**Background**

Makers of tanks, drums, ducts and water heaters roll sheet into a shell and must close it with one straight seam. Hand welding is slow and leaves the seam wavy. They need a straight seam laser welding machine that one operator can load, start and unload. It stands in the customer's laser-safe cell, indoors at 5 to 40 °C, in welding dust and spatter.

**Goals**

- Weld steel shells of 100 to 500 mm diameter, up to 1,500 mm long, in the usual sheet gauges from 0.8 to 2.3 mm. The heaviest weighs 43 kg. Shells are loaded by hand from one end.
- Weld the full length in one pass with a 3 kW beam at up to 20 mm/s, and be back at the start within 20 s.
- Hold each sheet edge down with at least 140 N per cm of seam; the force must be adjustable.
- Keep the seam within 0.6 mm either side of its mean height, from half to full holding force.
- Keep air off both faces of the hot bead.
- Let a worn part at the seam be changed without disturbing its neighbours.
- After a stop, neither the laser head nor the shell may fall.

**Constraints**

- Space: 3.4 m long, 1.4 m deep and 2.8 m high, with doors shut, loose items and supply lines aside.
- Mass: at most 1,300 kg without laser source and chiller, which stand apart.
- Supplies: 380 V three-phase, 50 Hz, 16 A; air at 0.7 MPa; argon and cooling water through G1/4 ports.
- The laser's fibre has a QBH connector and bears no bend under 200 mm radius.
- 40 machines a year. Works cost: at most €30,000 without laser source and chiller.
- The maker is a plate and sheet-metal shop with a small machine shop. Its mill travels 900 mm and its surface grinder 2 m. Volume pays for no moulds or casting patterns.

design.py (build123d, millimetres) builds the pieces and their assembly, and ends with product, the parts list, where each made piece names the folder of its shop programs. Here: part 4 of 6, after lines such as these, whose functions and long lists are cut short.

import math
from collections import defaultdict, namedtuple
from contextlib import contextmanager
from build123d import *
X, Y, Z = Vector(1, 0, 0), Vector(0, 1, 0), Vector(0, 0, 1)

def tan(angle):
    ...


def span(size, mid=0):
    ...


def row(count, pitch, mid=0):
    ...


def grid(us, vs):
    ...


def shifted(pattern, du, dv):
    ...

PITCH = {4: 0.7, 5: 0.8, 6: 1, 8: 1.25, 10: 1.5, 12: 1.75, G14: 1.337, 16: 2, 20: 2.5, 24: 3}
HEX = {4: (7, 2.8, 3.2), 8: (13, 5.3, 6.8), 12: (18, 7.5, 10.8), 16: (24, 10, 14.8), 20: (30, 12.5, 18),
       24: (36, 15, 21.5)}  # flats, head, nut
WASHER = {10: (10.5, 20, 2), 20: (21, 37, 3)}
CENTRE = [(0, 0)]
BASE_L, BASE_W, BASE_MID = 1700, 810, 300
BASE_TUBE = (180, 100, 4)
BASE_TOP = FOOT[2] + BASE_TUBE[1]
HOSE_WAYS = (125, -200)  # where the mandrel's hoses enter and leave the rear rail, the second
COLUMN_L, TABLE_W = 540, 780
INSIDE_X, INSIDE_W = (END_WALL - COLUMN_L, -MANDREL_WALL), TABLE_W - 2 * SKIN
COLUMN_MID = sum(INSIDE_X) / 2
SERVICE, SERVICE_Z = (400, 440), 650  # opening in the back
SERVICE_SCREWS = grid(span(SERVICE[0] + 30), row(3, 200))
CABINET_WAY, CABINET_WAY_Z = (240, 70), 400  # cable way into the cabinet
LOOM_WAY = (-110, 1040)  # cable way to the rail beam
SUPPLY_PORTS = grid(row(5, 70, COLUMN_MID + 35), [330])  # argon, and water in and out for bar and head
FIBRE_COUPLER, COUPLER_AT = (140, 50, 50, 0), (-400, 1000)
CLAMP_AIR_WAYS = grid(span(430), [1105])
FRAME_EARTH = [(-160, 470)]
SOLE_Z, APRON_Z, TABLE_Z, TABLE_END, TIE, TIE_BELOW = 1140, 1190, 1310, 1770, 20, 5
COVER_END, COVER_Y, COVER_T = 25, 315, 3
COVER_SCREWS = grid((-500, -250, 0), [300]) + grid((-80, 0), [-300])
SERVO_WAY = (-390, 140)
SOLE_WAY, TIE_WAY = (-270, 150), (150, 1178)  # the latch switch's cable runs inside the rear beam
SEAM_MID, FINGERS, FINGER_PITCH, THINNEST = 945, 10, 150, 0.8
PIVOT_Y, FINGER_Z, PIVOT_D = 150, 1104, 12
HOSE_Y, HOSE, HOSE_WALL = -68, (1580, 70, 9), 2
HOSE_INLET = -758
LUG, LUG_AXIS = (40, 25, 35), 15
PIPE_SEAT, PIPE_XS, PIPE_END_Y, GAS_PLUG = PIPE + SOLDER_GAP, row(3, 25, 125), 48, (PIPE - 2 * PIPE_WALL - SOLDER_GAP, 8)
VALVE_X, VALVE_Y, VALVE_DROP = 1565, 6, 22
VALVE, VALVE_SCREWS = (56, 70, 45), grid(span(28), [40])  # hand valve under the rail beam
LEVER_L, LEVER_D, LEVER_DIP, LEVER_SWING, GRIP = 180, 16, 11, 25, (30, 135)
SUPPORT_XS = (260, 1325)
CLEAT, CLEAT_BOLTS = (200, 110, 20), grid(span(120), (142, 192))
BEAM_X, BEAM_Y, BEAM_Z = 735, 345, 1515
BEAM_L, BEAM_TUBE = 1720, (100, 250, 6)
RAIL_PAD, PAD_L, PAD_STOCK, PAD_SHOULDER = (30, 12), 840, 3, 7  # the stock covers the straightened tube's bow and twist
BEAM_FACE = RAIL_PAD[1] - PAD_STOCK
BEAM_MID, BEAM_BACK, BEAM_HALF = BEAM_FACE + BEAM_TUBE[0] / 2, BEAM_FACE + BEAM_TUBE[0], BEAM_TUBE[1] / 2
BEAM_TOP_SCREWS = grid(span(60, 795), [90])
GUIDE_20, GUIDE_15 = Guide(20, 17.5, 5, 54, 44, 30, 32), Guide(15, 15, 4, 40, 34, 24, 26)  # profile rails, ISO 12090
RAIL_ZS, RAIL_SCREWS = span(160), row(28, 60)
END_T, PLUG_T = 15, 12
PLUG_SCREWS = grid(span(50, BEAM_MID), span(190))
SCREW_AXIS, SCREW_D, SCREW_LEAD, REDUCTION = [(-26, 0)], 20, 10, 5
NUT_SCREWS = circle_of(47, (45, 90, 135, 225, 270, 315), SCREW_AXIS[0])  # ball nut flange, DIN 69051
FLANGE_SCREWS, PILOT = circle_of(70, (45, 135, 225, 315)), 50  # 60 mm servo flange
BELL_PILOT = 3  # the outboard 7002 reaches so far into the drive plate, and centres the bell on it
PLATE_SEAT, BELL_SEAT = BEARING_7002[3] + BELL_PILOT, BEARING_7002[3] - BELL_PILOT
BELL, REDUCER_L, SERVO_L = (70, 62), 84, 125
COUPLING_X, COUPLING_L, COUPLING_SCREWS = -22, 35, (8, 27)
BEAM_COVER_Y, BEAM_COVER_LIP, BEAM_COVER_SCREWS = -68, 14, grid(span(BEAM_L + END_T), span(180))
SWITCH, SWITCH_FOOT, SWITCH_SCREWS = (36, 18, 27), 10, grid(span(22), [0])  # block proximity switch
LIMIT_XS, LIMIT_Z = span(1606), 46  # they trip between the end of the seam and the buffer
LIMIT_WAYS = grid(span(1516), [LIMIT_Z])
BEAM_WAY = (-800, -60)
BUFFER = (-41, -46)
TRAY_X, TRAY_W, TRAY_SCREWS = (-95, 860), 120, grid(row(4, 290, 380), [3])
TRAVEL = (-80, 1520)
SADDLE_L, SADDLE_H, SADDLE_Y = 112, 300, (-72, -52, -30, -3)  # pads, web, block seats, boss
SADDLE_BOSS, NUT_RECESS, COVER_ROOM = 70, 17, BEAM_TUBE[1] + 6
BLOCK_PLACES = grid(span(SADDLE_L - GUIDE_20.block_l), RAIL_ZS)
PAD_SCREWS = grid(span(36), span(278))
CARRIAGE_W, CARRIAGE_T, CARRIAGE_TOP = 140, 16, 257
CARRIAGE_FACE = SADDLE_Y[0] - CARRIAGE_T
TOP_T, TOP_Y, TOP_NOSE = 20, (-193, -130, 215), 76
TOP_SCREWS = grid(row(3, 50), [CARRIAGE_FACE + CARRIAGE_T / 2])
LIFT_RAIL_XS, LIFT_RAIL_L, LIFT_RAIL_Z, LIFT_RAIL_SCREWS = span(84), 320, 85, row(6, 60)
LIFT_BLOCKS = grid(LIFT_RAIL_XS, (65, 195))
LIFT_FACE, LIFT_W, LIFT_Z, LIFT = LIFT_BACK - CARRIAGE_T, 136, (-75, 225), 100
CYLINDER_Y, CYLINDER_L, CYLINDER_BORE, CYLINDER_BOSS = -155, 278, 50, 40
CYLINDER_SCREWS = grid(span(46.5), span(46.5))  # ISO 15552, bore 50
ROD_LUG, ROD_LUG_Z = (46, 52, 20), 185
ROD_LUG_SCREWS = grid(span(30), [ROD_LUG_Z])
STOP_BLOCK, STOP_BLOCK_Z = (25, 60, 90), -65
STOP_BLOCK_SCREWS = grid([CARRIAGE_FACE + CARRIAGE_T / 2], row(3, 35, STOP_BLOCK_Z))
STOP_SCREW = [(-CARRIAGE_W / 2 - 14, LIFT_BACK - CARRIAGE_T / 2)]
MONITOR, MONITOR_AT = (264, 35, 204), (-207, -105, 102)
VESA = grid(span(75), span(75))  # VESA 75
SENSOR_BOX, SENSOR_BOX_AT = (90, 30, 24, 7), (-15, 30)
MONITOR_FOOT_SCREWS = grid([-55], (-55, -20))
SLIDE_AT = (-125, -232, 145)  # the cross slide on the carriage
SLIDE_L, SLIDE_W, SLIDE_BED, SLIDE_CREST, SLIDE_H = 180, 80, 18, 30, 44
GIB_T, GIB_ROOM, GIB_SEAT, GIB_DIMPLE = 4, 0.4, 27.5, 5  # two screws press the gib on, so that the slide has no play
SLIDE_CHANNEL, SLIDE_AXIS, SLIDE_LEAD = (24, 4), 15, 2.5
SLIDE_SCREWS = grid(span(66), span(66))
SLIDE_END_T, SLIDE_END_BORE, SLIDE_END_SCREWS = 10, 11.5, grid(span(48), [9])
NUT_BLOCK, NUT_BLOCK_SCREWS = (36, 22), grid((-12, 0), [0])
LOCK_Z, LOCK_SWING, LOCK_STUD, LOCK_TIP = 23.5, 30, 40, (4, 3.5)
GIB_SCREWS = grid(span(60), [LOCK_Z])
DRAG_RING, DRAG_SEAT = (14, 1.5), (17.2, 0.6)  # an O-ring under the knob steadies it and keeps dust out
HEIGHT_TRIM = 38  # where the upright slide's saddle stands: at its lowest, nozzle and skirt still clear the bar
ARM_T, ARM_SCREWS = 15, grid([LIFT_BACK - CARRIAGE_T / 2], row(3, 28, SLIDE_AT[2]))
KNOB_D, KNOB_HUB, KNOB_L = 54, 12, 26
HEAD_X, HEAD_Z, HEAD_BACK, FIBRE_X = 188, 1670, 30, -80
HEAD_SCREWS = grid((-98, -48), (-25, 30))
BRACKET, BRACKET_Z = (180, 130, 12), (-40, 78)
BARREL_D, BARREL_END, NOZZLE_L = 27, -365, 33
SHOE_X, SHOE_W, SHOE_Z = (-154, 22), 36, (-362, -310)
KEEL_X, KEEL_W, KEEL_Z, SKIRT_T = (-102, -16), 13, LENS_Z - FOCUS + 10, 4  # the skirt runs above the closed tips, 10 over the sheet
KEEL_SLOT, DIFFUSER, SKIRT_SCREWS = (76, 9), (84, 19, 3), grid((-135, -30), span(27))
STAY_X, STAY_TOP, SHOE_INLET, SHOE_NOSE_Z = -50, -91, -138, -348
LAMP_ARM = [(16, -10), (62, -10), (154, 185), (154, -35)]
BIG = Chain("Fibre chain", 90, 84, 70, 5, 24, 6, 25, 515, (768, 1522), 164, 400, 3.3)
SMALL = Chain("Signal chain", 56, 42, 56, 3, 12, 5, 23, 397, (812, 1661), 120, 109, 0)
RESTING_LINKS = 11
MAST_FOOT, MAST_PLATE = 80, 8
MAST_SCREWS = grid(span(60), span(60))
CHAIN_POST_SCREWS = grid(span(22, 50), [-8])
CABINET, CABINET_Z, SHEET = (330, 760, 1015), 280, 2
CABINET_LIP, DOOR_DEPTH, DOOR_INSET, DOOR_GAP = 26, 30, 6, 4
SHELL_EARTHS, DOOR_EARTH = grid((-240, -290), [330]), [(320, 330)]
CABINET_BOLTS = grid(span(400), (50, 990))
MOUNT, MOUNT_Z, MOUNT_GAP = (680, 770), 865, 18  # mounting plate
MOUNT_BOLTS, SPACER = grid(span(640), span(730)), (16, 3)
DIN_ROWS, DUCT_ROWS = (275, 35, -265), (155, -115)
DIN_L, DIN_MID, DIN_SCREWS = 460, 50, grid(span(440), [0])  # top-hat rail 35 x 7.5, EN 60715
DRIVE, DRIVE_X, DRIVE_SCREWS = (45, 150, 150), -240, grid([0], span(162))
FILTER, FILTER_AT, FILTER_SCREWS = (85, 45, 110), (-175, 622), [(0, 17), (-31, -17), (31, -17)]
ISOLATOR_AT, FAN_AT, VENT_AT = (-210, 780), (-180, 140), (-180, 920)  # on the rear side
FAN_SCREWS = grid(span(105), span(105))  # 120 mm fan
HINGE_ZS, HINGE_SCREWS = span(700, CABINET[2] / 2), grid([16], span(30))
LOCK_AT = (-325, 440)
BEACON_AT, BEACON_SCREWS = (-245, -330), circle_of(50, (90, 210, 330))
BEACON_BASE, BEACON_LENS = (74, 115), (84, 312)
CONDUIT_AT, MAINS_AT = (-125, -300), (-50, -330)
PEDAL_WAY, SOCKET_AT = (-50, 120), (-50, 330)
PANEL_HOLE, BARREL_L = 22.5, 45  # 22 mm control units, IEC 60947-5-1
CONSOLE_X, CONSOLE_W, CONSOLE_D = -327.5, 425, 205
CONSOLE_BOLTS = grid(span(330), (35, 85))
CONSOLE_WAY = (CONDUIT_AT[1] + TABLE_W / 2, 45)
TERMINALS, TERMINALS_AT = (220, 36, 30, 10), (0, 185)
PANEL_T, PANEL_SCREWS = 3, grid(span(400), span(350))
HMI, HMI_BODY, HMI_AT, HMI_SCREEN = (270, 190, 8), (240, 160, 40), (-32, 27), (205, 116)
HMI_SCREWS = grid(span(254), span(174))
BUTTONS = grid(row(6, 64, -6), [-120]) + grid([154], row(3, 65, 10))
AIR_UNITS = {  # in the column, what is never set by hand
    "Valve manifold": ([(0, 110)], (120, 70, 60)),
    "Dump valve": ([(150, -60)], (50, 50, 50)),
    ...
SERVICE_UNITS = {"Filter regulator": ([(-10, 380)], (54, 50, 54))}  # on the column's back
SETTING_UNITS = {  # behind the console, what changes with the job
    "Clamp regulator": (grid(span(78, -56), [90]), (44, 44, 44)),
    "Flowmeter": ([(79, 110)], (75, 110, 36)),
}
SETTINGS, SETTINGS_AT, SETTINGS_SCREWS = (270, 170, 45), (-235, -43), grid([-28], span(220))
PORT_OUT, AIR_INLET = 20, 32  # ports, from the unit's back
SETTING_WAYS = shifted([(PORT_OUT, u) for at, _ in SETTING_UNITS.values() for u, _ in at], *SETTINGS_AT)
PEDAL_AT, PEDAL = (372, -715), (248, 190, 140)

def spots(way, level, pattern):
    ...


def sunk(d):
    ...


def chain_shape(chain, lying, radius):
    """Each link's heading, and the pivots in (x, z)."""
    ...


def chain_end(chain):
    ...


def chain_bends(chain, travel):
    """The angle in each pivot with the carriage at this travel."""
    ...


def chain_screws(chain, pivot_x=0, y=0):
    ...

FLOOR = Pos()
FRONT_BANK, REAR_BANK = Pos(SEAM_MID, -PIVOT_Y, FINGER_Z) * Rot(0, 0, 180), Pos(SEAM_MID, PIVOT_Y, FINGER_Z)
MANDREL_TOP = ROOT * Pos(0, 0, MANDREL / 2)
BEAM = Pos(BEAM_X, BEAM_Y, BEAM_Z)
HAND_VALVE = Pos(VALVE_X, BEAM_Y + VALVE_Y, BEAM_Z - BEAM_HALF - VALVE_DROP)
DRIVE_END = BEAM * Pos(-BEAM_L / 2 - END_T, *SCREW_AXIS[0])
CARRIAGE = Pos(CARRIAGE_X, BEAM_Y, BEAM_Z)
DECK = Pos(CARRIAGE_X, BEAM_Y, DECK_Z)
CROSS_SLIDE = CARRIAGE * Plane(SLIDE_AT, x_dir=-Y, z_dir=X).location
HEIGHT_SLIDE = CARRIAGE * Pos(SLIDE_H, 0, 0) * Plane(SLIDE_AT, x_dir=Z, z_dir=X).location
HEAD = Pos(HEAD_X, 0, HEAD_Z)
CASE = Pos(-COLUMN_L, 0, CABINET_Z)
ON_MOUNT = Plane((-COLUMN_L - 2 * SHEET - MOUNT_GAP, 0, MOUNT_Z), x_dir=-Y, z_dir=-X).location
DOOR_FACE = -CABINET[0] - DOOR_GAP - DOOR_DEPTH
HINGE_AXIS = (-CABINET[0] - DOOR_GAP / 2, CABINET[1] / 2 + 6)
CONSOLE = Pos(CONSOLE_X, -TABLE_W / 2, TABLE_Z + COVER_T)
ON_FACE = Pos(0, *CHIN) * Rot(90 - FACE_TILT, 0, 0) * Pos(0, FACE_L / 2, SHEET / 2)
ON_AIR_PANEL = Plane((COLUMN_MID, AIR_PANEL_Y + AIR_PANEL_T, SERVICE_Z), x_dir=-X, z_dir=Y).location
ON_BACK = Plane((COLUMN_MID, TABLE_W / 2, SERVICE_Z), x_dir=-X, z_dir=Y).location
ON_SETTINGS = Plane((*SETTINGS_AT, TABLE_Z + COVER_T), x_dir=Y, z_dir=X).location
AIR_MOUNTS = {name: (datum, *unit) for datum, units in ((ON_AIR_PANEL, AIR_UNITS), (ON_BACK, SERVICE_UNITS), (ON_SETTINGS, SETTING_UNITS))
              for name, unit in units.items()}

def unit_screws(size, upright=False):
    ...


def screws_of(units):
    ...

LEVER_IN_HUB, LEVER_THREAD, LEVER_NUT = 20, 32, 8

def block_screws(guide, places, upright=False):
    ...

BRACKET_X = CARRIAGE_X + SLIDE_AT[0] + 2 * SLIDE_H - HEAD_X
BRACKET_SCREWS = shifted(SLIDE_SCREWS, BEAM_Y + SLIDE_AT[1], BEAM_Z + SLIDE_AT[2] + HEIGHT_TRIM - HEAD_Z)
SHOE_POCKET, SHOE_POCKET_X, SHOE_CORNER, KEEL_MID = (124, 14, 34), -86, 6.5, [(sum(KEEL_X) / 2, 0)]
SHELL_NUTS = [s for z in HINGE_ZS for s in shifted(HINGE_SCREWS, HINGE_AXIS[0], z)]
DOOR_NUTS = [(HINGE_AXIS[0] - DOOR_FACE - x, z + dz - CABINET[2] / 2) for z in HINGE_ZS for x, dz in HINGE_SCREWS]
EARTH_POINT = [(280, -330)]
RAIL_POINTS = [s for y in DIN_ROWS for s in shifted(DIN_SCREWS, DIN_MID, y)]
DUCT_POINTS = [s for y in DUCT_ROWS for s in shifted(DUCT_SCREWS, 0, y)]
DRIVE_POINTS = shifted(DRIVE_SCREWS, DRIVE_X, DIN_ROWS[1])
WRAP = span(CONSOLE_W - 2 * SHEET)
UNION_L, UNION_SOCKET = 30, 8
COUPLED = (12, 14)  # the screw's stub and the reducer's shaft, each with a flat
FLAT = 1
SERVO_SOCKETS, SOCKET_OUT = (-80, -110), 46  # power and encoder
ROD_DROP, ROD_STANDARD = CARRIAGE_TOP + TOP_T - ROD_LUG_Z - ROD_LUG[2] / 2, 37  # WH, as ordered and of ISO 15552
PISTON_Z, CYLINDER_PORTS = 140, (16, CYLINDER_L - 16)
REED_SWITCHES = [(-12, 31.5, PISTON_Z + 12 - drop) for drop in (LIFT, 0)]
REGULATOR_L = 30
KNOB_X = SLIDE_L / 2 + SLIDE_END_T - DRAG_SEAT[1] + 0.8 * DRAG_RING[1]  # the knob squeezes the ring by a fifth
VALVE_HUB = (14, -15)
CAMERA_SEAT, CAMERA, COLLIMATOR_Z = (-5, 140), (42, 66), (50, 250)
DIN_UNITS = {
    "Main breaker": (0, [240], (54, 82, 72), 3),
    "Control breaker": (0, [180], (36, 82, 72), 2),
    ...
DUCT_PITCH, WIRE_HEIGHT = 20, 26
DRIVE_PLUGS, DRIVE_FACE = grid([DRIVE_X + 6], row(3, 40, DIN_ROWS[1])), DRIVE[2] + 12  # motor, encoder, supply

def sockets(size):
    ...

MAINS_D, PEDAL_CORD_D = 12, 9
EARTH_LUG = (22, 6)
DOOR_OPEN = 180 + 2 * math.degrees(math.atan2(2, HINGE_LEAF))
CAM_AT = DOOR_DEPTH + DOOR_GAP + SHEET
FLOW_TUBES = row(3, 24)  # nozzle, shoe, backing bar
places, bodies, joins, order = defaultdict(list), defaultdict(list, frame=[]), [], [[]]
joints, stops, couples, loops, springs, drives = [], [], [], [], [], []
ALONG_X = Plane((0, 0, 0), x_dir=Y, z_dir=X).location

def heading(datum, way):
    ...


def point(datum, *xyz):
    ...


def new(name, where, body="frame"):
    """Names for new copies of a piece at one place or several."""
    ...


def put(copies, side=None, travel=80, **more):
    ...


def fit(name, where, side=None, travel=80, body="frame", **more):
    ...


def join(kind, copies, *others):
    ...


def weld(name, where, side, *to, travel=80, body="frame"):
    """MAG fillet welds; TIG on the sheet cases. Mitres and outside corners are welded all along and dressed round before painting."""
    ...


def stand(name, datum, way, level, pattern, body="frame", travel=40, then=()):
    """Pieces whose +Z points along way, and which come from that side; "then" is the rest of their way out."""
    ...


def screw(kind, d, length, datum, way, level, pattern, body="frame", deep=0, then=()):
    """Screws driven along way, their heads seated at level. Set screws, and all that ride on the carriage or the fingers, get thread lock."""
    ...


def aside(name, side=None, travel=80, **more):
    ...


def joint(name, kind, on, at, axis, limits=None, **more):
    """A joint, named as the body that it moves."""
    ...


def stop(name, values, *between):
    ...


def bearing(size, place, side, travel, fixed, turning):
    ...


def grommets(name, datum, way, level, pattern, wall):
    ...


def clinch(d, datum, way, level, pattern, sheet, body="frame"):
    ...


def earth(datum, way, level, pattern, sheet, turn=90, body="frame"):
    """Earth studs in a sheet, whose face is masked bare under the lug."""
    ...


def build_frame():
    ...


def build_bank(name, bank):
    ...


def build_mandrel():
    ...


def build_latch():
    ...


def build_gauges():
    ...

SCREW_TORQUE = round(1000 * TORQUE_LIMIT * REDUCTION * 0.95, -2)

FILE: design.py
THRUST = round(SCREW_TORQUE * 2 * math.pi * 0.9 / SCREW_LEAD, -2)


def build_beam():
    half = BEAM_L / 2
    with aside("rail beam", Z, 200):
        tube = fit("Rail beam", BEAM)
        for way in (-X, X):
            weld("Beam plug", BEAM * Pos(way * (half - PLUG_T / 2)), way, tube)
        weld("Beam cleat", [Pos(x, BEAM_Y, BEAM_Z - BEAM_HALF) for x in SUPPORT_XS], Y, tube)
        for x in span(PAD_L):
            weld("Rail pad", [BEAM * Pos(x, 0, z) for z in RAIL_ZS], -Y, tube)
        screw("Button screw", 8, 12, BEAM, -Z, BEAM_HALF, BEAM_TOP_SCREWS)
        grommets("Beam grommet", BEAM, Y, BEAM_BACK, [BEAM_WAY], tube)
        grommets("Switch grommet", BEAM, -Y, BEAM_FACE, LIMIT_WAYS, tube)
        stand("Travel rail", BEAM, -Y, 0, grid([0], RAIL_ZS))
        screw("Cap screw", 5, 16, BEAM, Y, -GUIDE_20.height, grid(RAIL_SCREWS, RAIL_ZS), deep=GUIDE_20.height - 9)
        stand("Proximity switch", BEAM, -Y, BEAM_FACE, grid(LIMIT_XS, [LIMIT_Z]))
        screw("Cap screw", 4, 16, BEAM, Y, BEAM_FACE - SWITCH[2], [s for x in LIMIT_XS for s in shifted(SWITCH_SCREWS, x, LIMIT_Z)],
              deep=SWITCH[2] - SWITCH_FOOT)
        for pair in (BLOCK_PLACES[2:], BLOCK_PLACES[:2]):
            fit("Travel block", [CARRIAGE * s for s in spots(-Y, 0, pair)], -X, 220, "travel")
        with aside("saddle", -Y):
            fit("Saddle", CARRIAGE, body="travel")
            screw("Cap screw", 10, 16, CARRIAGE, -Y, SADDLE_Y[2], [(0, LIMIT_Z)], "travel")  # its steel head passes the proximity switches at 2
            seat = NUT_RECESS - SADDLE_L / 2
            spindle, nut = put(new("Ball screw", DRIVE_END, "ball screw") + new("Ball nut", CARRIAGE * Pos(seat, 0, 0), "travel"), -X, BEAM_L)
            screw("Cap screw", 6, 20, CARRIAGE, X, seat - 10, NUT_SCREWS, "travel")
            # The tail bearing is pressed on by its inner ring, with the screw's bare stub on the anvil
            rings = [bearing(6002, BEAM * Pos(half, *SCREW_AXIS[0]) * ALONG_X, X, 30, "frame", "ball screw")]
        screw("Cap screw", 5, 20, CARRIAGE, Y, SADDLE_Y[1], block_screws(GUIDE_20, BLOCK_PLACES), "travel", 7)

        with aside("drive end", -X):
            plate = fit("Drive plate", BEAM * Pos(-half, 0, 0))
            rings += [bearing(7002, DRIVE_END * Pos(x, 0, 0) * ALONG_X, -X, 30, "frame", "ball screw") for x in (BELL_PILOT, -BELL_SEAT)]
            fit("Motor bell", DRIVE_END, -X)
            screw("Cap screw", 5, 20, DRIVE_END, -X, END_T, FLANGE_SCREWS, deep=sunk(5))
            buffers = join("glue", fit("Buffer", BEAM * spots(-X, -half, [BUFFER])[0], X), plate)
        screw("Button screw", 8, 25, BEAM, X, -half - END_T, PLUG_SCREWS)
        stand("Bearing nut", DRIVE_END, -X, -BELL_SEAT, CENTRE, "ball screw", 80)
        fit("Coupling", DRIVE_END * Pos(COUPLING_X, 0, 0), -X, body="ball screw")
        reducer, motor = (DRIVE_END * Pos(-x, 0, 0) * ALONG_X for x in (BELL[0], BELL[0] + REDUCER_L))
        _, output, sleeve = put(new("Reducer case", reducer) + new("Reducer output", reducer,
                                                                   "ball screw") + new("Reducer input", reducer, "servo rotor"), -X)
        for pair, way in ((FLANGE_SCREWS[:2], Z), (FLANGE_SCREWS[2:], -Z)):
            screw("Cap screw", 5, 16, reducer, Z, -8, pair, then=[way * 30])
        for x, d in zip(COUPLING_SCREWS, COUPLED):
            screw("Set screw", 5, 8, DRIVE_END, -Z, BELL[1] / 2, [(COUPLING_X - x, 0)], "ball screw", (BELL[1] - d) / 2 + FLAT - 8)
        stator, rotor = put(new("Servo stator", motor) + new("Servo rotor", motor, "servo rotor"), -X)
        join("clamp", [sleeve], [rotor])
        screw("Cap screw", 5, 16, motor, Z, -8, FLANGE_SCREWS)

        join("press", [spindle], *(inner for _, inner in rings))
        with aside("tail end", X):
            plate = fit("Tail plate", BEAM * Pos(half, 0, 0))
            buffers += join("glue", fit("Buffer", BEAM * spots(X, half, [BUFFER])[0], -X), plate)
        screw("Button screw", 8, 25, BEAM, -X, half + END_T, PLUG_SCREWS)
        fit("Beam cover", BEAM, -Y)
        screw("Button screw", 5, 10, BEAM, Y, BEAM_COVER_Y, BEAM_COVER_SCREWS)

        valve, body = HAND_VALVE, "gauge lever"
        hub = valve * Rot(0, LEVER_DIP, 0)
        pair = put(new("Hand valve", valve) + new("Valve spindle", hub, body), -Z)
        screw("Cap screw", 5, 55, valve, Z, VALVE_DROP - VALVE[2], VALVE_SCREWS)
        stand("Thin nut M16", hub, X, VALVE_HUB[0], [(VALVE_HUB[1], 0)], body)
        fit("Valve lever", hub * Pos(VALVE_HUB[0] - LEVER_IN_HUB, VALVE_HUB[1], 0), heading(hub, X), 40, body)
        stand("Thin nut M16", hub, X, VALVE_HUB[0] + LEVER_L - LEVER_NUT, [(VALVE_HUB[1], 0)], body, 50)
        stand("Lever grip", hub, X, VALVE_HUB[0] + LEVER_L, [(VALVE_HUB[1], 0)], body)
        joint(body, "hinge", "frame", valve.position, -Y, (0, LEVER_SWING), holds_by=pair)
        stop(body, (0, LEVER_SWING), pair[1:], pair)
    for x in SUPPORT_XS:
        cleat = Pos(x, BEAM_Y, BEAM_Z - BEAM_HALF)
        stand("Washer M20", cleat, Z, CLEAT[2], CLEAT_BOLTS)
        screw("Bolt", 20, 45, cleat, -Z, CLEAT[2] + WASHER[20][2], CLEAT_BOLTS)
        screw("Bolt", 12, 50, cleat, -Y, BEAM_BACK + CLEAT[1] + 50, [(0, LUG_AXIS)])
    with aside("chain tray", Y):
        tray = fit("Chain tray", BEAM)
        clinch(BIG.screw, FLOOR, -Z, BIG.start[1] - BIG.height / 2 - COVER_T, chain_screws(BIG, BIG.start[0], BIG.y), tray)
    screw("Button screw", 5, 10, BEAM, -Y, BEAM_BACK + COVER_T, TRAY_SCREWS)

    joint("travel", "slide", "frame", point(CARRIAGE, 0, *SCREW_AXIS[0]), X, TRAVEL)
    for end, buffer in zip(TRAVEL, buffers):
        stop("travel", [end], ["Saddle-1"], [buffer])
    joint("ball screw", "hinge", "frame", DRIVE_END.position, X)
    joint("servo rotor", "hinge", "frame", motor.position, X)
    couples.append({"follows": "ball screw", "drive": "travel", "ratio": -360 / SCREW_LEAD, "between": [spindle, nut], "unit": True})
    couples.append({"follows": "servo rotor", "drive": "ball screw", "ratio": REDUCTION, "between": [sleeve, output], "unit": True})
    drives.append({"joint": "travel", "by": [stator, rotor], "rated": THRUST, "peak": THRUST, "speed": 3000 / 60 / REDUCTION * SCREW_LEAD})


def build_slide(name, datum, on, stands_at, turn):
    """One dovetail slide, its base screwed to what the body "on" carries."""
    knob, lock = f"{name} knob", f"{name} lock"
    saddle, axis = datum * Pos(stands_at, 0, 0) * Rot(0, 0, turn), datum * Pos(0, 0, SLIDE_AXIS)
    along, up = heading(datum, X), heading(datum, Z)
    with aside(f"{name} base", path=[up * 3, -Y * 250]):
        fit("Slide base", datum, body=on)
        tail = datum * Rot(0, 0, 180) * Pos(SLIDE_L / 2, 0, 0)
        ends = [fit("Slide end", tail, -along, body=on)]
        screw("Cap screw", 4, 16, tail, -X, SLIDE_END_T, SLIDE_END_SCREWS, on, sunk(4))
        rings = [bearing(696, axis * spots(-X, -SLIDE_L / 2, CENTRE)[0], along, SLIDE_L + 10, on, knob)]
    screw("Cap screw", 5, 20, datum, -Z, SLIDE_BED, SLIDE_SCREWS, on, sunk(5))
    with aside(f"{name} saddle", along, SLIDE_L + 20):
        fit("Nut block", saddle, body=name)
        spindle, nut = put(new("Trim screw", axis, knob) + new("Trim nut", saddle * Pos(NUT_BLOCK[0] / 2, 0, SLIDE_AXIS), name), heading(saddle, X),
                           SLIDE_L)
        slider = fit("Slide saddle", saddle, up, body=name)
        screw("Cap screw", 4, 12, saddle, -Z, SLIDE_H, NUT_BLOCK_SCREWS, name, 7.5)
    gib = fit("Gib", saddle, along, SLIDE_L, name)
    screw("Set screw", 4, 16, saddle, -Y, GIB_SEAT + 16, GIB_SCREWS, name)
    stand("Thin nut M4", saddle, Y, SLIDE_W / 2, GIB_SCREWS, name, 10)
    nose = datum * Pos(SLIDE_L / 2, 0, 0)
    with aside(f"{name} nose", along, 50):
        ends.append(fit("Slide end", nose, body=on))
        rings.append(bearing(696, axis * spots(X, SLIDE_L / 2, CENTRE)[0], -along, 30, on, knob))
    for (outer, inner), end in zip(rings, ends):
        join("press", inner, [spindle])
        join("press", outer, end)
    screw("Cap screw", 4, 16, nose, -X, SLIDE_END_T, SLIDE_END_SCREWS, on, sunk(4))
    stand("Drag ring", axis, X, KNOB_X - 0.4 * DRAG_RING[1], CENTRE, on)
    stand("Knob", axis, X, KNOB_X, CENTRE, knob)
    screw("Set screw", 4, 8, axis, -Y, 10.5, [(KNOB_X + KNOB_HUB / 2, 0)], knob)
    seat = saddle * Pos(0, GIB_SEAT, LOCK_Z) * Plane((0, 0, 0), x_dir=-Z if turn else Z - X, z_dir=Y).location
    lever = fit("Clamp lever", seat, heading(seat, Z), 25, lock)

    limits = span(SLIDE_L - SLIDE_W, -stands_at)
    joint(name, "slide", on, point(saddle, 0, 0, LOCK_Z), along, limits, after={lock: LOCK_SWING}, holds_by=lever + gib)
    for limit, end in zip(limits, ends):
        stop(name, [limit], slider, end)
    joint(knob, "hinge", on, point(axis, SLIDE_L / 2, 0, 0), along)
    couples.append({"follows": knob, "drive": name, "ratio": -360 / SLIDE_LEAD, "between": [spindle, nut], "unit": True})
    joint(lock, "screw", name, seat.position, heading(seat, Z), (0, LOCK_SWING), pitch=PITCH[6])
    stop(lock, [0], lever, gib)


def build_carriage():
    body = "travel"
    fit("Carriage plate", CARRIAGE, -Y, body=body)
    screw("Cap screw", 8, 25, CARRIAGE, Y, CARRIAGE_FACE, PAD_SCREWS, body, sunk(8))
    upright = Rot(0, 0, 90)
    fit("Lift rail", [CARRIAGE * s * upright for s in spots(-Y, CARRIAGE_FACE, grid(LIFT_RAIL_XS, [LIFT_RAIL_Z]))], -Y, body=body)
    screw("Cap screw", 4, 16, CARRIAGE, Y, CARRIAGE_FACE - GUIDE_15.height, shifted(grid(LIFT_RAIL_XS, LIFT_RAIL_SCREWS), 0, LIFT_RAIL_Z), body,
          GUIDE_15.height - 9)
    for pair in (LIFT_BLOCKS[::2], LIFT_BLOCKS[1::2]):
        fit("Lift block", [CARRIAGE * s * upright for s in spots(-Y, CARRIAGE_FACE, pair)], Z, 240, "lift")
    with aside("lift stop", -X):
        fit("Stop block", CARRIAGE, body=body)
        stand("Thin nut M8", CARRIAGE, Z, STOP_BLOCK_Z + STOP_BLOCK[2] / 2, STOP_SCREW, body)
        stop_screw = screw("Bolt", 8, 40, CARRIAGE, -Z, SLIDE_AT[2] - SLIDE_W / 2 - LIFT - HEX[8][1], STOP_SCREW, body)
    screw("Cap screw", 8, 40, CARRIAGE, X, -CARRIAGE_W / 2 - STOP_BLOCK[0], STOP_BLOCK_SCREWS, body)
    plate = fit("Lift plate", CARRIAGE, -Y, body="lift")
    screw("Cap screw", 4, 16, CARRIAGE, Y, LIFT_FACE, block_screws(GUIDE_15, LIFT_BLOCKS, upright=True), "lift", sunk(4))
    fit("Rod lug", CARRIAGE, -Y, body="lift")
    screw("Cap screw", 6, 65, CARRIAGE, Y, LIFT_FACE - ROD_LUG[1], ROD_LUG_SCREWS, "lift")
    cylinder = DECK * Pos(0, CYLINDER_Y, 0)
    with aside("deck", Z, 150):
        fit("Top plate", DECK, body=body)
        unit = new("Lift cylinder", cylinder, body) + new("Lift piston", cylinder, "lift")
        put(unit + new("Reed switch", [cylinder * Pos(*at) for at in REED_SWITCHES], body), Z, 130)
        screw("Cap screw", 8, 35, cylinder, Z, -TOP_T, CYLINDER_SCREWS, body)
    screw("Cap screw", 8, 25, DECK, -Z, 0, TOP_SCREWS, body, sunk(8))
    stand("Rod nut", cylinder, -Z, -ROD_DROP - ROD_LUG[2], CENTRE, "lift")
    for name, z in zip(("Check valve", "Lift regulator"), CYLINDER_PORTS):
        stand(name, cylinder, Y, 32.5, [(0, z)], body)
    stand("Throttle", cylinder, Y, 32.5 + REGULATOR_L, [(0, CYLINDER_PORTS[1])], body)
    joint("lift", "slide", body, point(CARRIAGE, 0, CYLINDER_Y, ROD_LUG_Z), Z, (-LIFT, 0))
    stop("lift", [-LIFT], plate, stop_screw)
    pull = math.pi / 4 * (CYLINDER_BORE ** 2 - 20 ** 2)
    # Its brake is the piloted check valve, which traps the air under the piston
    drives.append({"joint": "lift", "by": unit, "rated": round(0.5 * pull), "peak": round(0.6 * pull), "speed": 100, "brake": True})

    # Both slides are built on their arm at the press, where anvil and sleeve reach the inner rings through the bores of the slide ends
    with aside("trim slides", path=[-X * 3, -Y * 250]):
        fit("Slide arm", CARRIAGE, body="lift")
        build_slide("cross trim", CROSS_SLIDE, "lift", 0, 180)
        build_slide("height trim", HEIGHT_SLIDE, "cross trim", HEIGHT_TRIM, 0)
    screw("Cap screw", 6, 20, CARRIAGE, X, SLIDE_AT[0] - ARM_T, ARM_SCREWS, "lift", sunk(6))

    with aside("monitor", Z):
        screen = DECK * Pos(*MONITOR_AT)
        put(new("Monitor", screen, body) + new("Monitor screen", screen * spots(-Y, 3 - MONITOR[1], [(0, 4)])[0], body))
        fit("Monitor bracket", DECK, Y, body=body)
        screw("Button screw", 4, 10, screen, -Y, COVER_T, VESA, body)
    screw("Button screw", 6, 12, DECK, -Z, COVER_T, MONITOR_FOOT_SCREWS, body)
    with aside("mast", Z):
        axis, (x, z) = DECK * Pos(0, BIG.y - BEAM_Y, 0), chain_end(BIG)
        foot = fit("Mast foot", axis, body=body)
        mast = weld("Mast", axis * Pos(0, 0, MAST_PLATE), Z, foot, body=body)
        weld("Mast head", Pos(x, BIG.y, z - BIG.height / 2), Z, mast, body=body)
    screw("Cap screw", 6, 20, axis, -Z, MAST_PLATE, MAST_SCREWS, body)
    box = DECK * Pos(*SENSOR_BOX_AT) * Rot(0, 0, 90)
    fit("Sensor box", box, Z, body=body)
    screw("Cap screw", 5, 16, box, -Z, 4, unit_screws(SENSOR_BOX), body)
    with aside("chain post", Z):
        post, (x, z) = fit("Chain post", DECK, body=body), chain_end(SMALL)
        clinch(SMALL.screw, FLOOR, -Z, z - SMALL.height / 2 - COVER_T, chain_screws(SMALL, x, SMALL.y), post, body)
    screw("Button screw", 6, 12, DECK, -Z, COVER_T, CHAIN_POST_SCREWS, body)


LAMP_WAY = Vector(LAMP_ARM[-1][0] - LAMP_ARM[-2][0], 0, LAMP_ARM[-1][1] - LAMP_ARM[-2][1]).normalized()


def build_head():
    body = "height trim"
    fit("Head bracket", HEAD, body=body, path=[X, -Z * 110, -Y * 200])
    screw("Sunk screw", 5, 20, HEAD, -X, BRACKET_X + BRACKET[2], BRACKET_SCREWS, body)
    with aside("head", path=[(0, -5, 0), (0, 0, 60), (0, -200, 0)]):
        put(new("Laser head", HEAD, body) + new("Collimator", HEAD * Pos(FIBRE_X, 0, COLLIMATOR_Z[0]), body))
        stand("Camera", HEAD, Z, CAMERA_SEAT[1], [(CAMERA_SEAT[0], 0)], body)
        fit("Shoe stay", HEAD * Pos(STAY_X, 0, SHOE_Z[1]), -Z, body=body)
        fit("Gas shoe", HEAD, -Z, body=body)
        screw("Cap screw", 6, 30, HEAD, Z, SHOE_Z[0], [(STAY_X, 0)], body, SHOE_POCKET[2])
        fit("Diffuser", HEAD * Pos(*KEEL_MID[0], SHOE_Z[0]), -Z, body=body)
        fit("Shoe skirt", HEAD, -Z, body=body)
        screw("Cap screw", 4, 12, HEAD, Z, SHOE_Z[0] - SKIRT_T, SKIRT_SCREWS, body)
        stand("Hose fitting", HEAD, Z, SHOE_Z[1], [(SHOE_INLET, 0)], body)
        stand("Gas elbow", HEAD, X, BARREL_D / 2, [(0, SHOE_NOSE_Z)], body)
        fit("Nozzle", HEAD * Pos(0, 0, BARREL_END), -Z, body=body)
        lamp = HEAD * Plane(Vector(LAMP_ARM[-1][0], 0, LAMP_ARM[-1][1]) - LAMP_WAY * 10, z_dir=LAMP_WAY).location
        with aside("lamp arm", X):
            fit("Lamp arm", HEAD, body=body)
            fit("Thin nut M8", HEAD * spots(X, LAMP_ARM[0][0] + 10, [(0, LAMP_ARM[0][1])])[0], -X, body=body)
            fit("Thin nut M8", lamp * Rot(180, 0, 0), LAMP_WAY, body=body)
        fit("Seam lamp", lamp, LAMP_WAY, body=body)
    screw("Cap screw", 6, 20, HEAD, -Y, HEAD_BACK + BRACKET[2], HEAD_SCREWS, body)


def link_places(chain):
    return [Pos(x, chain.y, z) * Rot(0, -turn, 0) for turn, (x, z) in zip(*chain_shape(chain, chain.lying, chain.radius))]


def link_body(chain, k):
    return f"{chain.name.lower()} {k}" if k else "frame"


def build_chain(chain, resting=0):
    """The first link and the resting ones never leave their bed."""
    def pins(place, body):
        return new("Chain pin", [place * spots(way, way.Y * chain.width / 2, CENTRE)[0] for way in (Y, -Y)], body) if chain is BIG else []

    def fasten(place, body):
        screw("Button screw", chain.screw, 2 * chain.screw, place, -Z, chain.cheek - chain.height / 2, chain_screws(chain), body)

    first = Pos(chain.start[0] - resting * chain.pitch, chain.y, chain.start[1])
    last = new(f"{chain.name} link", first)
    put(new(f"{chain.name} anchor", first) + last + pins(first, "frame") + pins(first * Pos(chain.pitch, 0, 0), "frame"), in_place="opened")
    fasten(first, "frame")
    for k in range(resting):  # they are pivoted like the others
        last = join("linked", fit(f"{chain.name} link", first * Pos((k + 1) * chain.pitch, 0, 0), in_place="opened"), last)
    for k, (place, bend) in list(enumerate(zip(link_places(chain), chain_bends(chain, 0))))[1:]:
        body = link_body(chain, k)
        put(new(f"{chain.name} link", place, body) + pins(place * Pos(chain.pitch, 0, 0), body), in_place="opened")
        joint(body, "hinge", link_body(chain, k - 1), place.position, -Y, ((-6 if k > 1 else 0) - bend, 34 - bend), limp=True)
    x, z = chain_end(chain)
    fit(f"{chain.name} end", Pos(x, chain.y, z), body="travel", in_place="opened")
    fasten(Pos(x, chain.y, z), "travel")
    loops.append({"between": [body, "travel"], "at": (x, chain.y, z), "axis": Y})


def panel_unit(name, datum, way, level, pattern, thickness, body="frame"):
    """A unit pushed through its 22 mm hole and held by its ring nut."""
    stand(name, datum, way, level, pattern, body, 50)
    stand("Ring nut", datum, -way, level - sum(way) * thickness, pattern, body, 50)


def air_units(datum, units):
    for name, (at, _) in units.items():
        stand(name, datum, Z, 0, at, travel=160)
    screw("Button screw", 5, 10, datum, -Z, 4, screws_of(units))


def build_air():
    air_units(ON_AIR_PANEL, AIR_UNITS)
    air_units(ON_BACK, SERVICE_UNITS)
    stand("Supply coupler", Pos(port("Filter regulator", -X, out=AIR_INLET)[0]), -X, 0, CENTRE, travel=20)
    way_out = [(160, 0, 0), (0, 200, 0), (0, 0, 900)]
    screw("Stud", 5, 25, FLOOR, -X, 25 - COLUMN_L, FRAME_EARTH, then=way_out)
    stand("Earth lug", FLOOR, X, INSIDE_X[0], FRAME_EARTH, then=way_out)
    stand("Supply coupler", FLOOR, Y, TABLE_W / 2, SUPPLY_PORTS)
    fit("Fibre coupler", spots(Y, TABLE_W / 2, [COUPLER_AT])[0] * Rot(0, 0, 90), Y)
    screw("Button screw", 5, 10, FLOOR, -Y, TABLE_W / 2 + 4, shifted(unit_screws(FIBRE_COUPLER, True), *COUPLER_AT))
    cover = Pos(COLUMN_MID, TABLE_W / 2, SERVICE_Z)
    fit("Service cover", cover, Y)
    screw("Button screw", 5, 10, cover, -Y, SHEET, SERVICE_SCREWS)
    grommets("Rail grommet", FLOOR, Z, BASE_TOP, grid(HOSE_WAYS, [(BASE_W - BASE_TUBE[0]) / 2]), ["Base rear rail-1"])
    grommets("Loom grommet", FLOOR, Y, TABLE_W / 2, [LOOM_WAY], ["Column back-1"])
    grommets("Tie grommet", FLOOR, X, TABLE_END, [TIE_WAY], ["End tie-1"])
    foot = Pos(*SETTINGS_AT, TABLE_Z + COVER_T)
    with aside("trough cover", Z):
        lid = fit("Trough cover", Pos(0, 0, TABLE_Z))
        clinch(5, foot, -Z, -COVER_T, SETTINGS_SCREWS, lid)
        grommets("Servo grommet", FLOOR, Z, TABLE_Z + COVER_T, [SERVO_WAY], lid)
        grommets("Cover grommet", FLOOR, Z, TABLE_Z + COVER_T, SETTING_WAYS, lid)
    screw("Button screw", 5, 10, FLOOR, -Z, TABLE_Z + COVER_T, COVER_SCREWS)
    with aside("settings", Z):
        clinch(5, ON_SETTINGS, -Z, -COVER_T, screws_of(SETTING_UNITS), fit("Settings bracket", foot))
        air_units(ON_SETTINGS, SETTING_UNITS)
    screw("Button screw", 5, 10, foot, -Z, COVER_T, SETTINGS_SCREWS)


def build_cabinet():
    depth, width, height = CABINET
    with aside("cabinet", -X):
        shell = fit("Cabinet shell", CASE)
        clinch(4, CASE, -Y, width / 2 - SHEET, SHELL_NUTS, shell)
        earth(CASE, -Y, width / 2 - SHEET, SHELL_EARTHS, shell)
        floor = weld("Cabinet floor", CASE, -Z, shell)
        roof = weld("Cabinet roof", CASE * Pos(0, 0, height - SHEET), Z, shell)
        for z, lid in zip(span(height - CABINET_LIP - SHEET, height / 2), (floor, roof)):
            weld("Cabinet lip", CASE * Pos(-depth, 0, z), -X, lid)
    screw("Button screw", 8, 12, CASE, X, -SHEET, CABINET_BOLTS)
    stand("Spacer", ON_MOUNT, Z, -SHEET - MOUNT_GAP, MOUNT_BOLTS, travel=depth)
    with aside("mounting plate", -X, depth):
        plate = fit("Mounting plate", ON_MOUNT)
        clinch(4, ON_MOUNT, -Z, -SHEET, RAIL_POINTS + DUCT_POINTS + DRIVE_POINTS, plate)
        rails = stand("DIN rail", ON_MOUNT, Z, 0, grid([DIN_MID], DIN_ROWS))
        screw("Button screw", 4, 8, ON_MOUNT, -Z, 1, RAIL_POINTS)
        stand("Wire duct", ON_MOUNT, Z, 0, grid([0], DUCT_ROWS))
        screw("Button screw", 4, 8, ON_MOUNT, -Z, 2, DUCT_POINTS)
        stand("Servo drive", ON_MOUNT, Z, 0, [(DRIVE_X, DIN_ROWS[1])])
        screw("Button screw", 4, 8, ON_MOUNT, -Z, 4, DRIVE_POINTS)
        earth(ON_MOUNT, Z, 0, EARTH_POINT, plate, turn=0)
        for name, (k, xs, _, _) in DIN_UNITS.items():
            join("snap", stand(name, ON_MOUNT, Z, 0, grid(xs, [DIN_ROWS[k]])), [rails[k]])
    screw("Cap screw", 8, 35, ON_MOUNT, -Z, 0, MOUNT_BOLTS)
    inside = CASE * Pos(FILTER_AT[0], SHEET - width / 2, FILTER_AT[1])
    fit("Line filter", inside, path=[(0, 40, 0), (-depth, 0, 0)])
    screw("Button screw", 5, 10, inside, Y, -SHEET, FILTER_SCREWS)
    fit("Fan", CASE * spots(-Y, width / 2 - SHEET, [FAN_AT])[0], path=[(0, -40, 0), (-depth, 0, 0)])
    screw("Button screw", 4, 10, CASE, -Y, width / 2, shifted(FAN_SCREWS, *FAN_AT))
    panel_unit("Isolator", CASE, Y, width / 2, [ISOLATOR_AT], SHEET)
    for name, at in (("Mains gland", MAINS_AT), ("Pedal gland", PEDAL_WAY), ("Laser socket", SOCKET_AT)):
        panel_unit(name, CASE, -Z, 0, [at], SHEET)
    beacon = CASE * Pos(*BEACON_AT, height)
    put(new("Beacon base", beacon) + new("Beacon lens", beacon * Pos(0, 0, BEACON_BASE[1])), Z)
    screw("Button screw", 4, 10, beacon, Z, -SHEET, BEACON_SCREWS)
    grommets("Case grommet", CASE, Z, height, [CONDUIT_AT], roof)
    seals = join("glue", fit("Door seal", CASE * Pos(-depth, 0, height / 2), -X), shell)

    door = CASE * Pos(DOOR_FACE, 0, height / 2)
    lock = CASE * Plane((DOOR_FACE, *LOCK_AT), x_dir=-Y, z_dir=-X).location
    with aside("door", path=[(0, 16, 0), (-80, 0, 0)]):
        leaf = fit("Cabinet door", door, body="door")
        clinch(4, door, -Y, width / 2 - DOOR_INSET - SHEET, DOOR_NUTS, leaf, "door")
        earth(CASE, X, DOOR_FACE + SHEET, DOOR_EARTH, leaf, body="door")
        barrel = put(new("Lock body", lock, "door") + new("Lock spindle", lock, "door lock"), -X)
        stand("Ring nut", lock, -Z, -SHEET, CENTRE, "door")
        cam = fit("Lock cam", lock * Pos(0, 0, -CAM_AT), X, body="door lock")
        screw("Button screw", 6, 12, lock, Z, -CAM_AT - 3, CENTRE, "door lock")
    for z in HINGE_ZS:
        hinge = CASE * Pos(*HINGE_AXIS, z)
        put(new("Hinge fixed", hinge) + new("Hinge moving", hinge, "door"), Y)
        screw("Sunk screw", 4, 10, hinge, -Y, -2, HINGE_SCREWS)
        screw("Sunk screw", 4, 16, hinge, -Y, -2, [(-x, dz) for x, dz in HINGE_SCREWS], "door")
    joint("door", "hinge", "frame", hinge.position, -Z, (0, DOOR_OPEN), after={"door lock": 90})
    stop("door", [0], leaf, seals)
    stop("door", [DOOR_OPEN], ["Hinge moving-1"], ["Hinge fixed-1"])
    joint("door lock", "hinge", "door", lock.position, -X, (0, 90), holds_by=cam + shell)
    stop("door lock", (0, 90), barrel[1:], barrel)


BUTTON_KINDS = ("Amber button", "Green button", "Amber button", "Selector", "Yellow mushroom", "Green mushroom", "Yellow button", "Green button",
                "Stop button")

def build_console():
    face = CONSOLE * ON_FACE
    with aside("console case", Z):
        back = fit("Console back", CONSOLE)
        front = weld("Console front", CONSOLE, -Y, back)
        clinch(4, face, -Z, -SHEET, PANEL_SCREWS, front)
        left = weld("Console left", CONSOLE * Pos(WRAP[0] - SHEET / 2, 0, 0), -X, back, front)
        weld("Console right", CONSOLE * Pos(WRAP[1] + SHEET / 2, 0, 0), X, back, front)
        grommets("Case grommet", CONSOLE, -X, -CONSOLE_W / 2, [CONSOLE_WAY], left)
    screw("Button screw", 6, 12, CONSOLE, -Z, SHEET, CONSOLE_BOLTS, then=[Z * 200, -Y * 250])
    stand("Console terminals", CONSOLE, -Y, CONSOLE_D - SHEET, [TERMINALS_AT], travel=300)
    feet = shifted(unit_screws(TERMINALS), *TERMINALS_AT)
    screw("Button screw", 4, 12, CONSOLE, -Y, CONSOLE_D, feet)
    stand("Lock nut M4", CONSOLE, -Y, CONSOLE_D - SHEET - 4, feet, travel=300)
    with aside("console panel", heading(face, Z)):
        fit("Console panel", face)
        screen = face * Pos(*HMI_AT, PANEL_T)
        panel = new("Touch panel", screen)
        put(panel + join("glue", new("Touch screen", screen * Pos(0, 0, HMI[2] - 3)), panel), heading(face, Z))
        screw("Button screw", 4, 8, screen, Z, -PANEL_T, HMI_SCREWS)
        for name, at in zip(BUTTON_KINDS, BUTTONS):
            panel_unit(name, face, Z, PANEL_T, [at], PANEL_T)
    screw("Button screw", 4, 8, face, -Z, PANEL_T, PANEL_SCREWS)


PLUG_AT = (-290, 640, 30)


def build_machine():
    build_frame()
    build_air()
    followers = build_mandrel()
    build_bank("front", FRONT_BANK)
    build_bank("rear", REAR_BANK)
    build_latch()
    build_gauges()
    build_beam()
    build_carriage()
    build_head()
    build_chain(SMALL, RESTING_LINKS)
    build_chain(BIG)
    build_cabinet()
    build_console()
    pedal = Pos(*PEDAL_AT, 0)
    put(new("Pedal base", pedal) + new("Pedal hood", pedal) + new("Treadle", [pedal * Pos(x, 0, 0) for x in span(PEDAL[0] / 2 + 6)]), -Y)
    fit("Mains plug", Pos(*PLUG_AT) * Rot(-90, 0, 0), Y)
    return followers



cables = []
GREEN_WIRE = {"finish": "#8fbf2a plastic"}
FREE = 1000  # a loop that hangs free takes the widest bends that its corners allow


def cable(d, *route, finish="black rubber", radius=None):
    """A run round corners (points) and through guides (places, along their X); a body's name among them carries those that follow."""
    body, stations = "frame", []
    for item in route:
        if isinstance(item, str):
            body = item
        else:
            stations.append([body, item.position, heading(item, X)] if isinstance(item, Location) else [body, Vector(item)])
    legs = [b[1] - a[1] for a, b in zip(stations, stations[1:])]
    room = [leg.length * (0.98 if k in (0, len(legs) - 1) else 0.5) for k, leg in enumerate(legs)]
    ways = [leg.normalized() for leg in legs]
    through = [[*stations[0], ways[0]]]
    for k, (body, corner, *guided) in enumerate(stations[1:-1]):
        back = min((radius or 4 * d) * tan(ways[k].get_angle(ways[k + 1]) / 2), *room[k:k + 2])
        for at, way in [(corner, *guided)] if guided else [(corner - ways[k] * back, ways[k]), (corner + ways[k + 1] * back, ways[k + 1])]:
            if (at - through[-1][1]).length > 1:
                through.append([body, at, way])
    if (stations[-1][1] - through[-1][1]).length <= 1:
        through.pop()
    cables.append({"d": d, "finish": finish, "through": [*through, [*stations[-1], ways[-1]]]})


def cable_guide(at, turn, dip):
    """A place on a free run, which heads so many degrees round from X, and so many down."""
    return Pos(at) * Rot(0, 0, turn) * Rot(0, dip, 0)


def through_chain(chain, lane, level=0):
    return [item for k, place in enumerate(link_places(chain)) for item in (link_body(chain, k), place * Pos(chain.pitch / 2, lane, level))]


def on_plate(u, v, height=WIRE_HEIGHT):
    return point(ON_MOUNT, u, v, height)


def terminal(name, u, side, beyond=0, above=WIRE_HEIGHT):
    """Where a wire enters a rail unit: side 1 is its top, -1 its bottom."""
    k, _, (_, height, _), _ = DIN_UNITS[name]
    return on_plate(u, DIN_ROWS[k] + side * (height / 2 + beyond), above)


def into_column(y, x):
    """From the terminal strip through the end wall, as far as x."""
    start = terminal("Terminal strip", -y, -1)
    return start, (start.X, y, CABINET_WAY_Z), (x, y, CABINET_WAY_Z)


def wire_cabinet():
    strip, power, signal = "Terminal strip", {"finish": "black plastic"}, {"finish": "#1d3f9c plastic"}
    upper, lower = DUCT_ROWS
    for k, (a, b, colour) in enumerate([
        (("Main breaker", 240, -1), ("Contactor", 140, -1), power),
        (("Main breaker", 220, -1), ("Control breaker", 180, -1), power),
        (("Power supply", 20, -1), ("PLC", 200, 1), signal),
        (("Power supply", -20, -1), ("Safety relay", -100, -1), signal),
        (("Power supply", -20, -1), ("Wobble driver", -140, 1), signal),
        (("Safety relay", -100, -1), ("Relay", -60, 1), signal),
        (("PLC", 120, 1), ("Analogue module", 80, 1), signal),
        *((("PLC", output, 1), ("Relay", u, 1), signal) for output, u in zip((140, 160, 180, 220), DIN_UNITS["Relay"][1])),
    ]):
        lane = upper + a[2] * (k % 4 + 1) * -3
        cable(3, terminal(*a), on_plate(a[1], lane), on_plate(b[1], lane), terminal(*b), **colour)
    for name, u in (("PLC", 120), ("PLC", 140), ("Analogue module", 80), ("Wobble driver", -140), *(("Relay", u) for u in DIN_UNITS["Relay"][1])):
        cable(5 if name == "PLC" else 3, terminal(name, u, -1), terminal(strip, u, 1), **signal)
    for a, b, over, colour in ((("Control breaker", 180, 1), ("Power supply", 20, 1), 375, power),
                               (("Safety relay", -100, 1), ("Contactor", 105, 1), 390, signal)):
        cable(3, terminal(*a), on_plate(a[1], over), on_plate(b[1], over), terminal(*b), **colour)
    cable(3, terminal("Power supply", 0, -1), on_plate(0, upper), on_plate(300, upper), on_plate(300, lower), on_plate(180, lower),
          terminal(strip, 180, 1), **signal)
    edge = DRIVE_X + DUCT_PITCH
    cable(4, terminal("PLC", 240, 1), on_plate(240, upper, 36), on_plate(edge, upper, 36), on_plate(edge, DIN_ROWS[1] + DRIVE[1] / 2, 36))
    cable(6, terminal("Contactor", 125, 1), on_plate(125, 405), on_plate(DRIVE_PLUGS[2][0], 405), on_plate(DRIVE_PLUGS[2][0], 200, 200),
          on_plate(*DRIVE_PLUGS[2], 200), on_plate(*DRIVE_PLUGS[2], DRIVE_FACE), **power)
    cable(5, terminal("Safety relay", -100, -1, above=34), terminal(strip, -100, 1, above=34), **signal)

    x, y, z = point(CASE, ISOLATOR_AT[0], CABINET[1] / 2 - BARREL_L, ISOLATOR_AT[1])
    sieve = point(CASE, FILTER_AT[0], SHEET + FILTER[1] / 2 - CABINET[1] / 2, FILTER_AT[1])
    cable(7, (x, y, z + 4), (x, -200, z + 4), (x, -300, sieve.Z - 95), sieve - Z * 95, sieve - Z * FILTER[2] / 2, **power)
    breaker = terminal("Main breaker", 240, 1, 45)
    cable(7, sieve + Z * FILTER[2] / 2, (sieve.X, sieve.Y, breaker.Z), breaker, terminal("Main breaker", 240, 1), **power)

    beacon, fan = point(CASE, *BEACON_AT, CABINET[2] + 8) + X * BEACON_BASE[0] / 2, point(CASE, FAN_AT[0] + 60, CABINET[1] / 2 - 15, FAN_AT[1])
    roof = point(CASE, *CONDUIT_AT, CABINET[2] + 18) - X * 10.5
    cable(3, terminal(strip, 200, 1), on_plate(200, lower - 8), on_plate(330, lower - 8), (roof.X, roof.Y, 760), roof, beacon + X * 20, beacon)
    start = terminal(strip, -150, -1)
    cable(4, start, (start.X, start.Y, fan.Z), (start.X, fan.Y, fan.Z), fan)
    socket = point(CASE, *SOCKET_AT, BARREL_L)
    cable(7, terminal(strip, -135, -1), terminal(strip, -135, -1, 200), socket + Z * 50, socket)

    gland = point(CASE, *MAINS_AT, 0)
    floor = [(x, y, 6) for x, y in ((-680, -390), (-700, -560), (-600, -690), (-400, -680), (-190, -390), (PLUG_AT[0], 300), (PLUG_AT[0], 480))]
    # The mains cable runs unbroken to the isolator; only the earth goes on unswitched, from its terminal there to the strip
    inside = [(x, y, z - 4), (x, 275, z - 4), (x, 275, z - 130), (x, 275, 600), (x, 275, 450), (x, -200, 450)]
    cable(MAINS_D, *inside, gland + Z * 150, gland - Z * 130, *floor, Vector(PLUG_AT) - Y * 60, PLUG_AT, radius=FREE)
    cable(4, terminal(strip, 220, 1), on_plate(220, lower, 40), on_plate(-305, lower, 40), (x + 8, 283, z - 200), (x + 8, 283, z), (x + 8, y, z),
          **GREEN_WIRE)
    floor = [(x, y, 5) for x, y in ((-110, -330), (-50, -520), (80, -560), (180, -480), (190, -300), (PEDAL_AT[0], -300), (PEDAL_AT[0], -500))]
    heel = Vector(PEDAL_AT[0], PEDAL_AT[1] + PEDAL[1] / 2 - 4, 30)
    start, gland = terminal(strip, -PEDAL_WAY[1], -1), point(CASE, *PEDAL_WAY, 0)
    cable(PEDAL_CORD_D, start, (gland.X, gland.Y, 95), (gland.X, gland.Y, 5), (-200, 0, 5), *floor, heel + Y * 50, heel, radius=110)


def wire_earth():
    def lug(stud, beyond=0):
        return point(stud, -EARTH_LUG[0] - beyond, 0, EARTH_LUG[1])

    strip = "Terminal strip"
    frame, shell, strap, plate, door = places["Earth lug"]
    cable(4, terminal(strip, 200, -1), on_plate(200, EARTH_POINT[0][1], EARTH_LUG[1]), lug(plate), **GREEN_WIRE)
    cable(4, *into_column(-90, -490), (-490, lug(frame, 40).Y, CABINET_WAY_Z), lug(frame, 40), lug(frame), **GREEN_WIRE)
    cable(4, terminal(strip, -143, -1, above=33), terminal(strip, -143, -1, 50, 33), lug(shell, 60), lug(shell), **GREEN_WIRE)
    cable(4, lug(strap), lug(strap, 130), "door", lug(door, 130), lug(door), **GREEN_WIRE, radius=FREE)


def wire_console():
    block_at = point(CONSOLE, TERMINALS_AT[0], CONSOLE_D - SHEET - TERMINALS[2] / 2, TERMINALS_AT[1])
    roof, side = point(CASE, *CONDUIT_AT, CABINET[2]), point(CONSOLE, 0, *CONSOLE_WAY)
    start, inlet = terminal("Terminal strip", 170, -1), block_at + X * 90
    cable(20, start, (start.X, start.Y, 420), (roof.X, roof.Y, 420), (roof.X, roof.Y, side.Z), (inlet.X - 150, side.Y, side.Z),
          (inlet.X, inlet.Y, side.Z),
          inlet - Z * TERMINALS[1] / 2, radius=62)
    face = CONSOLE * ON_FACE
    backs = [(*at, PANEL_T - BARREL_L) for at in BUTTONS] + [(*HMI_AT, PANEL_T - HMI_BODY[2])]
    for x, (u, v, w) in zip(sockets(TERMINALS), sorted(backs)):
        way_in = block_at + (x, -TERMINALS[2] / 2, 0)
        cable(4, point(face, u, v, w), point(face, u, v, w - 50), way_in - Y * 50, way_in, finish="#1d3f9c plastic", radius=FREE)


def wire_servo():
    for (u, v), along, y, d in zip(DRIVE_PLUGS, SERVO_SOCKETS, (100, 85), (8, 6)):
        socket, plug = point(DRIVE_END, along - BELL[0] - REDUCER_L, -SOCKET_OUT, 0), on_plate(u, v, DRIVE_FACE + 40 + v / 2)
        x, z = socket.X, CABINET_WAY_Z
        cable(d, on_plate(u, v, DRIVE_FACE), plug, (plug.X, plug.Y, z + 150), (plug.X, y, z), (x, y, z), (x, 20, SOLE_Z - 90), (x, 20, SOLE_Z + 40),
              (x, SERVO_WAY[1], TABLE_Z - 35), (x, SERVO_WAY[1], socket.Z), socket)


def port(name, side, along=0, out=PORT_OUT, k=0):
    """A point on a face of an air or gas unit, and the corner that lies before it."""
    datum, at, (w, h, _) = AIR_MOUNTS[name]
    spot = point(datum, *at[k], out) + side * (w if side.X else h) / 2 + (Z if side.X else heading(datum, -X)) * along
    return spot, spot + side * 28


def down_the_trough(name, along, beside, lane, k=0):
    """From under a unit beside the console through its grommet, and between the soles into the column."""
    start, way = port(name, -Z, along, PORT_OUT + beside[0], k)[0], port(name, -Z, k=k)[0] + (*beside, 0)
    x, y = way.X, way.Y
    return (start, *[start - Z * 9, (x, y, TABLE_Z + 17)] * (abs(start.Y - y) > 1), (x, y, TABLE_Z - 25), (x, lane, SOLE_Z + 50),
            (x, lane, SOLE_Z - 60))


BLUE_TUBE, BLACK_TUBE = {"finish": "#2f7fd0 plastic"}, {"finish": "#1b1d22 plastic"}
SUPPLY_TUBE = 8


def pipe_column():
    argon, water_in, water_out = ([(x, INSIDE_W / 2, z), (x, 320, z)] for x, z in SUPPLY_PORTS[:3])
    for y, d, name, side, out, k in ((70, 7, "Valve manifold", Z, 50, 0), (62, 4, "Dump valve", -X, 30, 0), (55, 4, "Pressure switch", -X, 20, 0),
                                     (40, 4, "Gas valve", X, 12, 0), (25, 4, "Flow switch", X, 28, 0), (14, 4, "Flow switch", -X, 20, 1)):
        end, before = port(name, side, out=out, k=k)
        x = -420 - y
        riser = x if side.Z else before.X
        cable(d, *into_column(y, x), (x, end.Y, CABINET_WAY_Z), (riser, end.Y, CABINET_WAY_Z + 60), (riser, end.Y, before.Z), *[before][:int(side.Z)],
              end)

    # The clamps' half of the manifold is fed directly, so that they keep their grip; that of lift and gauges through the dump valve
    start, x = port("Filter regulator", X, out=AIR_INLET)[0], LOOM_WAY[0] - 30
    dump, end = port("Dump valve", Z, 16, 36)[0], port("Valve manifold", -X, -25, 52)[0]
    cable(SUPPLY_TUBE, start, (x, start.Y, start.Z), (x, end.Y, start.Z), (dump.X, end.Y, 900), (dump.X, end.Y, end.Z - 25), dump + Z * 25, dump,
          **BLUE_TUBE)
    cable(SUPPLY_TUBE, (dump.X, end.Y, end.Z), end, **BLUE_TUBE)
    start, end = port("Dump valve", X, out=30)[0], port("Valve manifold", -Z, -30, 30)[0]
    cable(SUPPLY_TUBE, start, (end.X, end.Y, start.Z), end, **BLUE_TUBE)
    cable(4, port("Pressure switch", X)[0], port("Valve manifold", -X)[0], **BLUE_TUBE)
    for k, (y, z) in enumerate(CLAMP_AIR_WAYS):
        end, lane = port("Valve manifold", Z, 13 + 26 * k, 12)[0], 16 * k - 28
        cable(6, *down_the_trough("Clamp regulator", 6, (0, -6), lane, k), (end.X, end.Y, 940), end, **BLUE_TUBE)
        *down, (x, _, low) = down_the_trough("Clamp regulator", -6, (0, 6), lane + 8, k)
        inlet = Vector(SEAM_MID + HOSE_INLET - 10, math.copysign(PIVOT_Y + HOSE_Y, y), z)
        cable(6, *down, (x, lane + 8, low), (x, y, z), (70, y, z), "rear gap" if y > 0 else "front gap", inlet - X * 60, inlet, **BLUE_TUBE)
    end, before = port("Gas valve", -X, out=15)
    cable(SUPPLY_TUBE, *argon, (before.X - 8, 320, 440), before - X * 8, end, **BLACK_TUBE)
    end, _ = port("Gas valve", Z, out=15)
    cable(6, *down_the_trough("Flowmeter", 0, (-7, 0), 12), (-222, end.Y, 1000), (end.X, end.Y, 900), end, **BLACK_TUBE)
    end, _ = port("Flow switch", -Z)
    cable(SUPPLY_TUBE, *water_in, end - Z * 70, end)

    # Water out, backing gas and water in run through the rear rail to the mandrel's root
    way_out, way_in = HOSE_WAYS
    y, z = (BASE_W - BASE_TUBE[0]) / 2, BASE_TOP - BASE_TUBE[1] / 2
    flow, gas = port("Flow switch", Z)[0], Vector(-215, 362, 860)
    cable(6, *down_the_trough("Flowmeter", FLOW_TUBES[2], (0, -7), 20), gas + Z * 60, gas, **BLACK_TUBE)
    sources = (water_out, [gas, (gas.X, gas.Y, 400)], [flow, flow + Z * 45, (flow.X, 345, flow.Z + 45), (flow.X, 345, 380)])
    for lane, x, source in zip(row(3, 11), PIPE_XS, sources):
        union = point(MANDREL_TOP, x, PIPE_END_Y + UNION_L - UNION_SOCKET, PIPE_SEAT / 2)
        hanging = [(x + lane, *yz) for x, *yz in ((way_out, y, 200), (106, 250, 330), (75, 100, 585), (66, 72, 780), (91, 62, 950))]
        cable(SUPPLY_TUBE, *source, (way_in - lane, y, 200), (way_in - lane, y, z - lane), (way_out + lane, y, z - lane), *hanging[:4], "mandrel",
              hanging[4], union + (0, 34, -70), union + Y * 34, union)


def out_of_column(x, z=LOOM_WAY[1]):
    """Through the column's back, to the foot of the loom that rises behind the table."""
    return (x, 215, z), (x, 485, z)
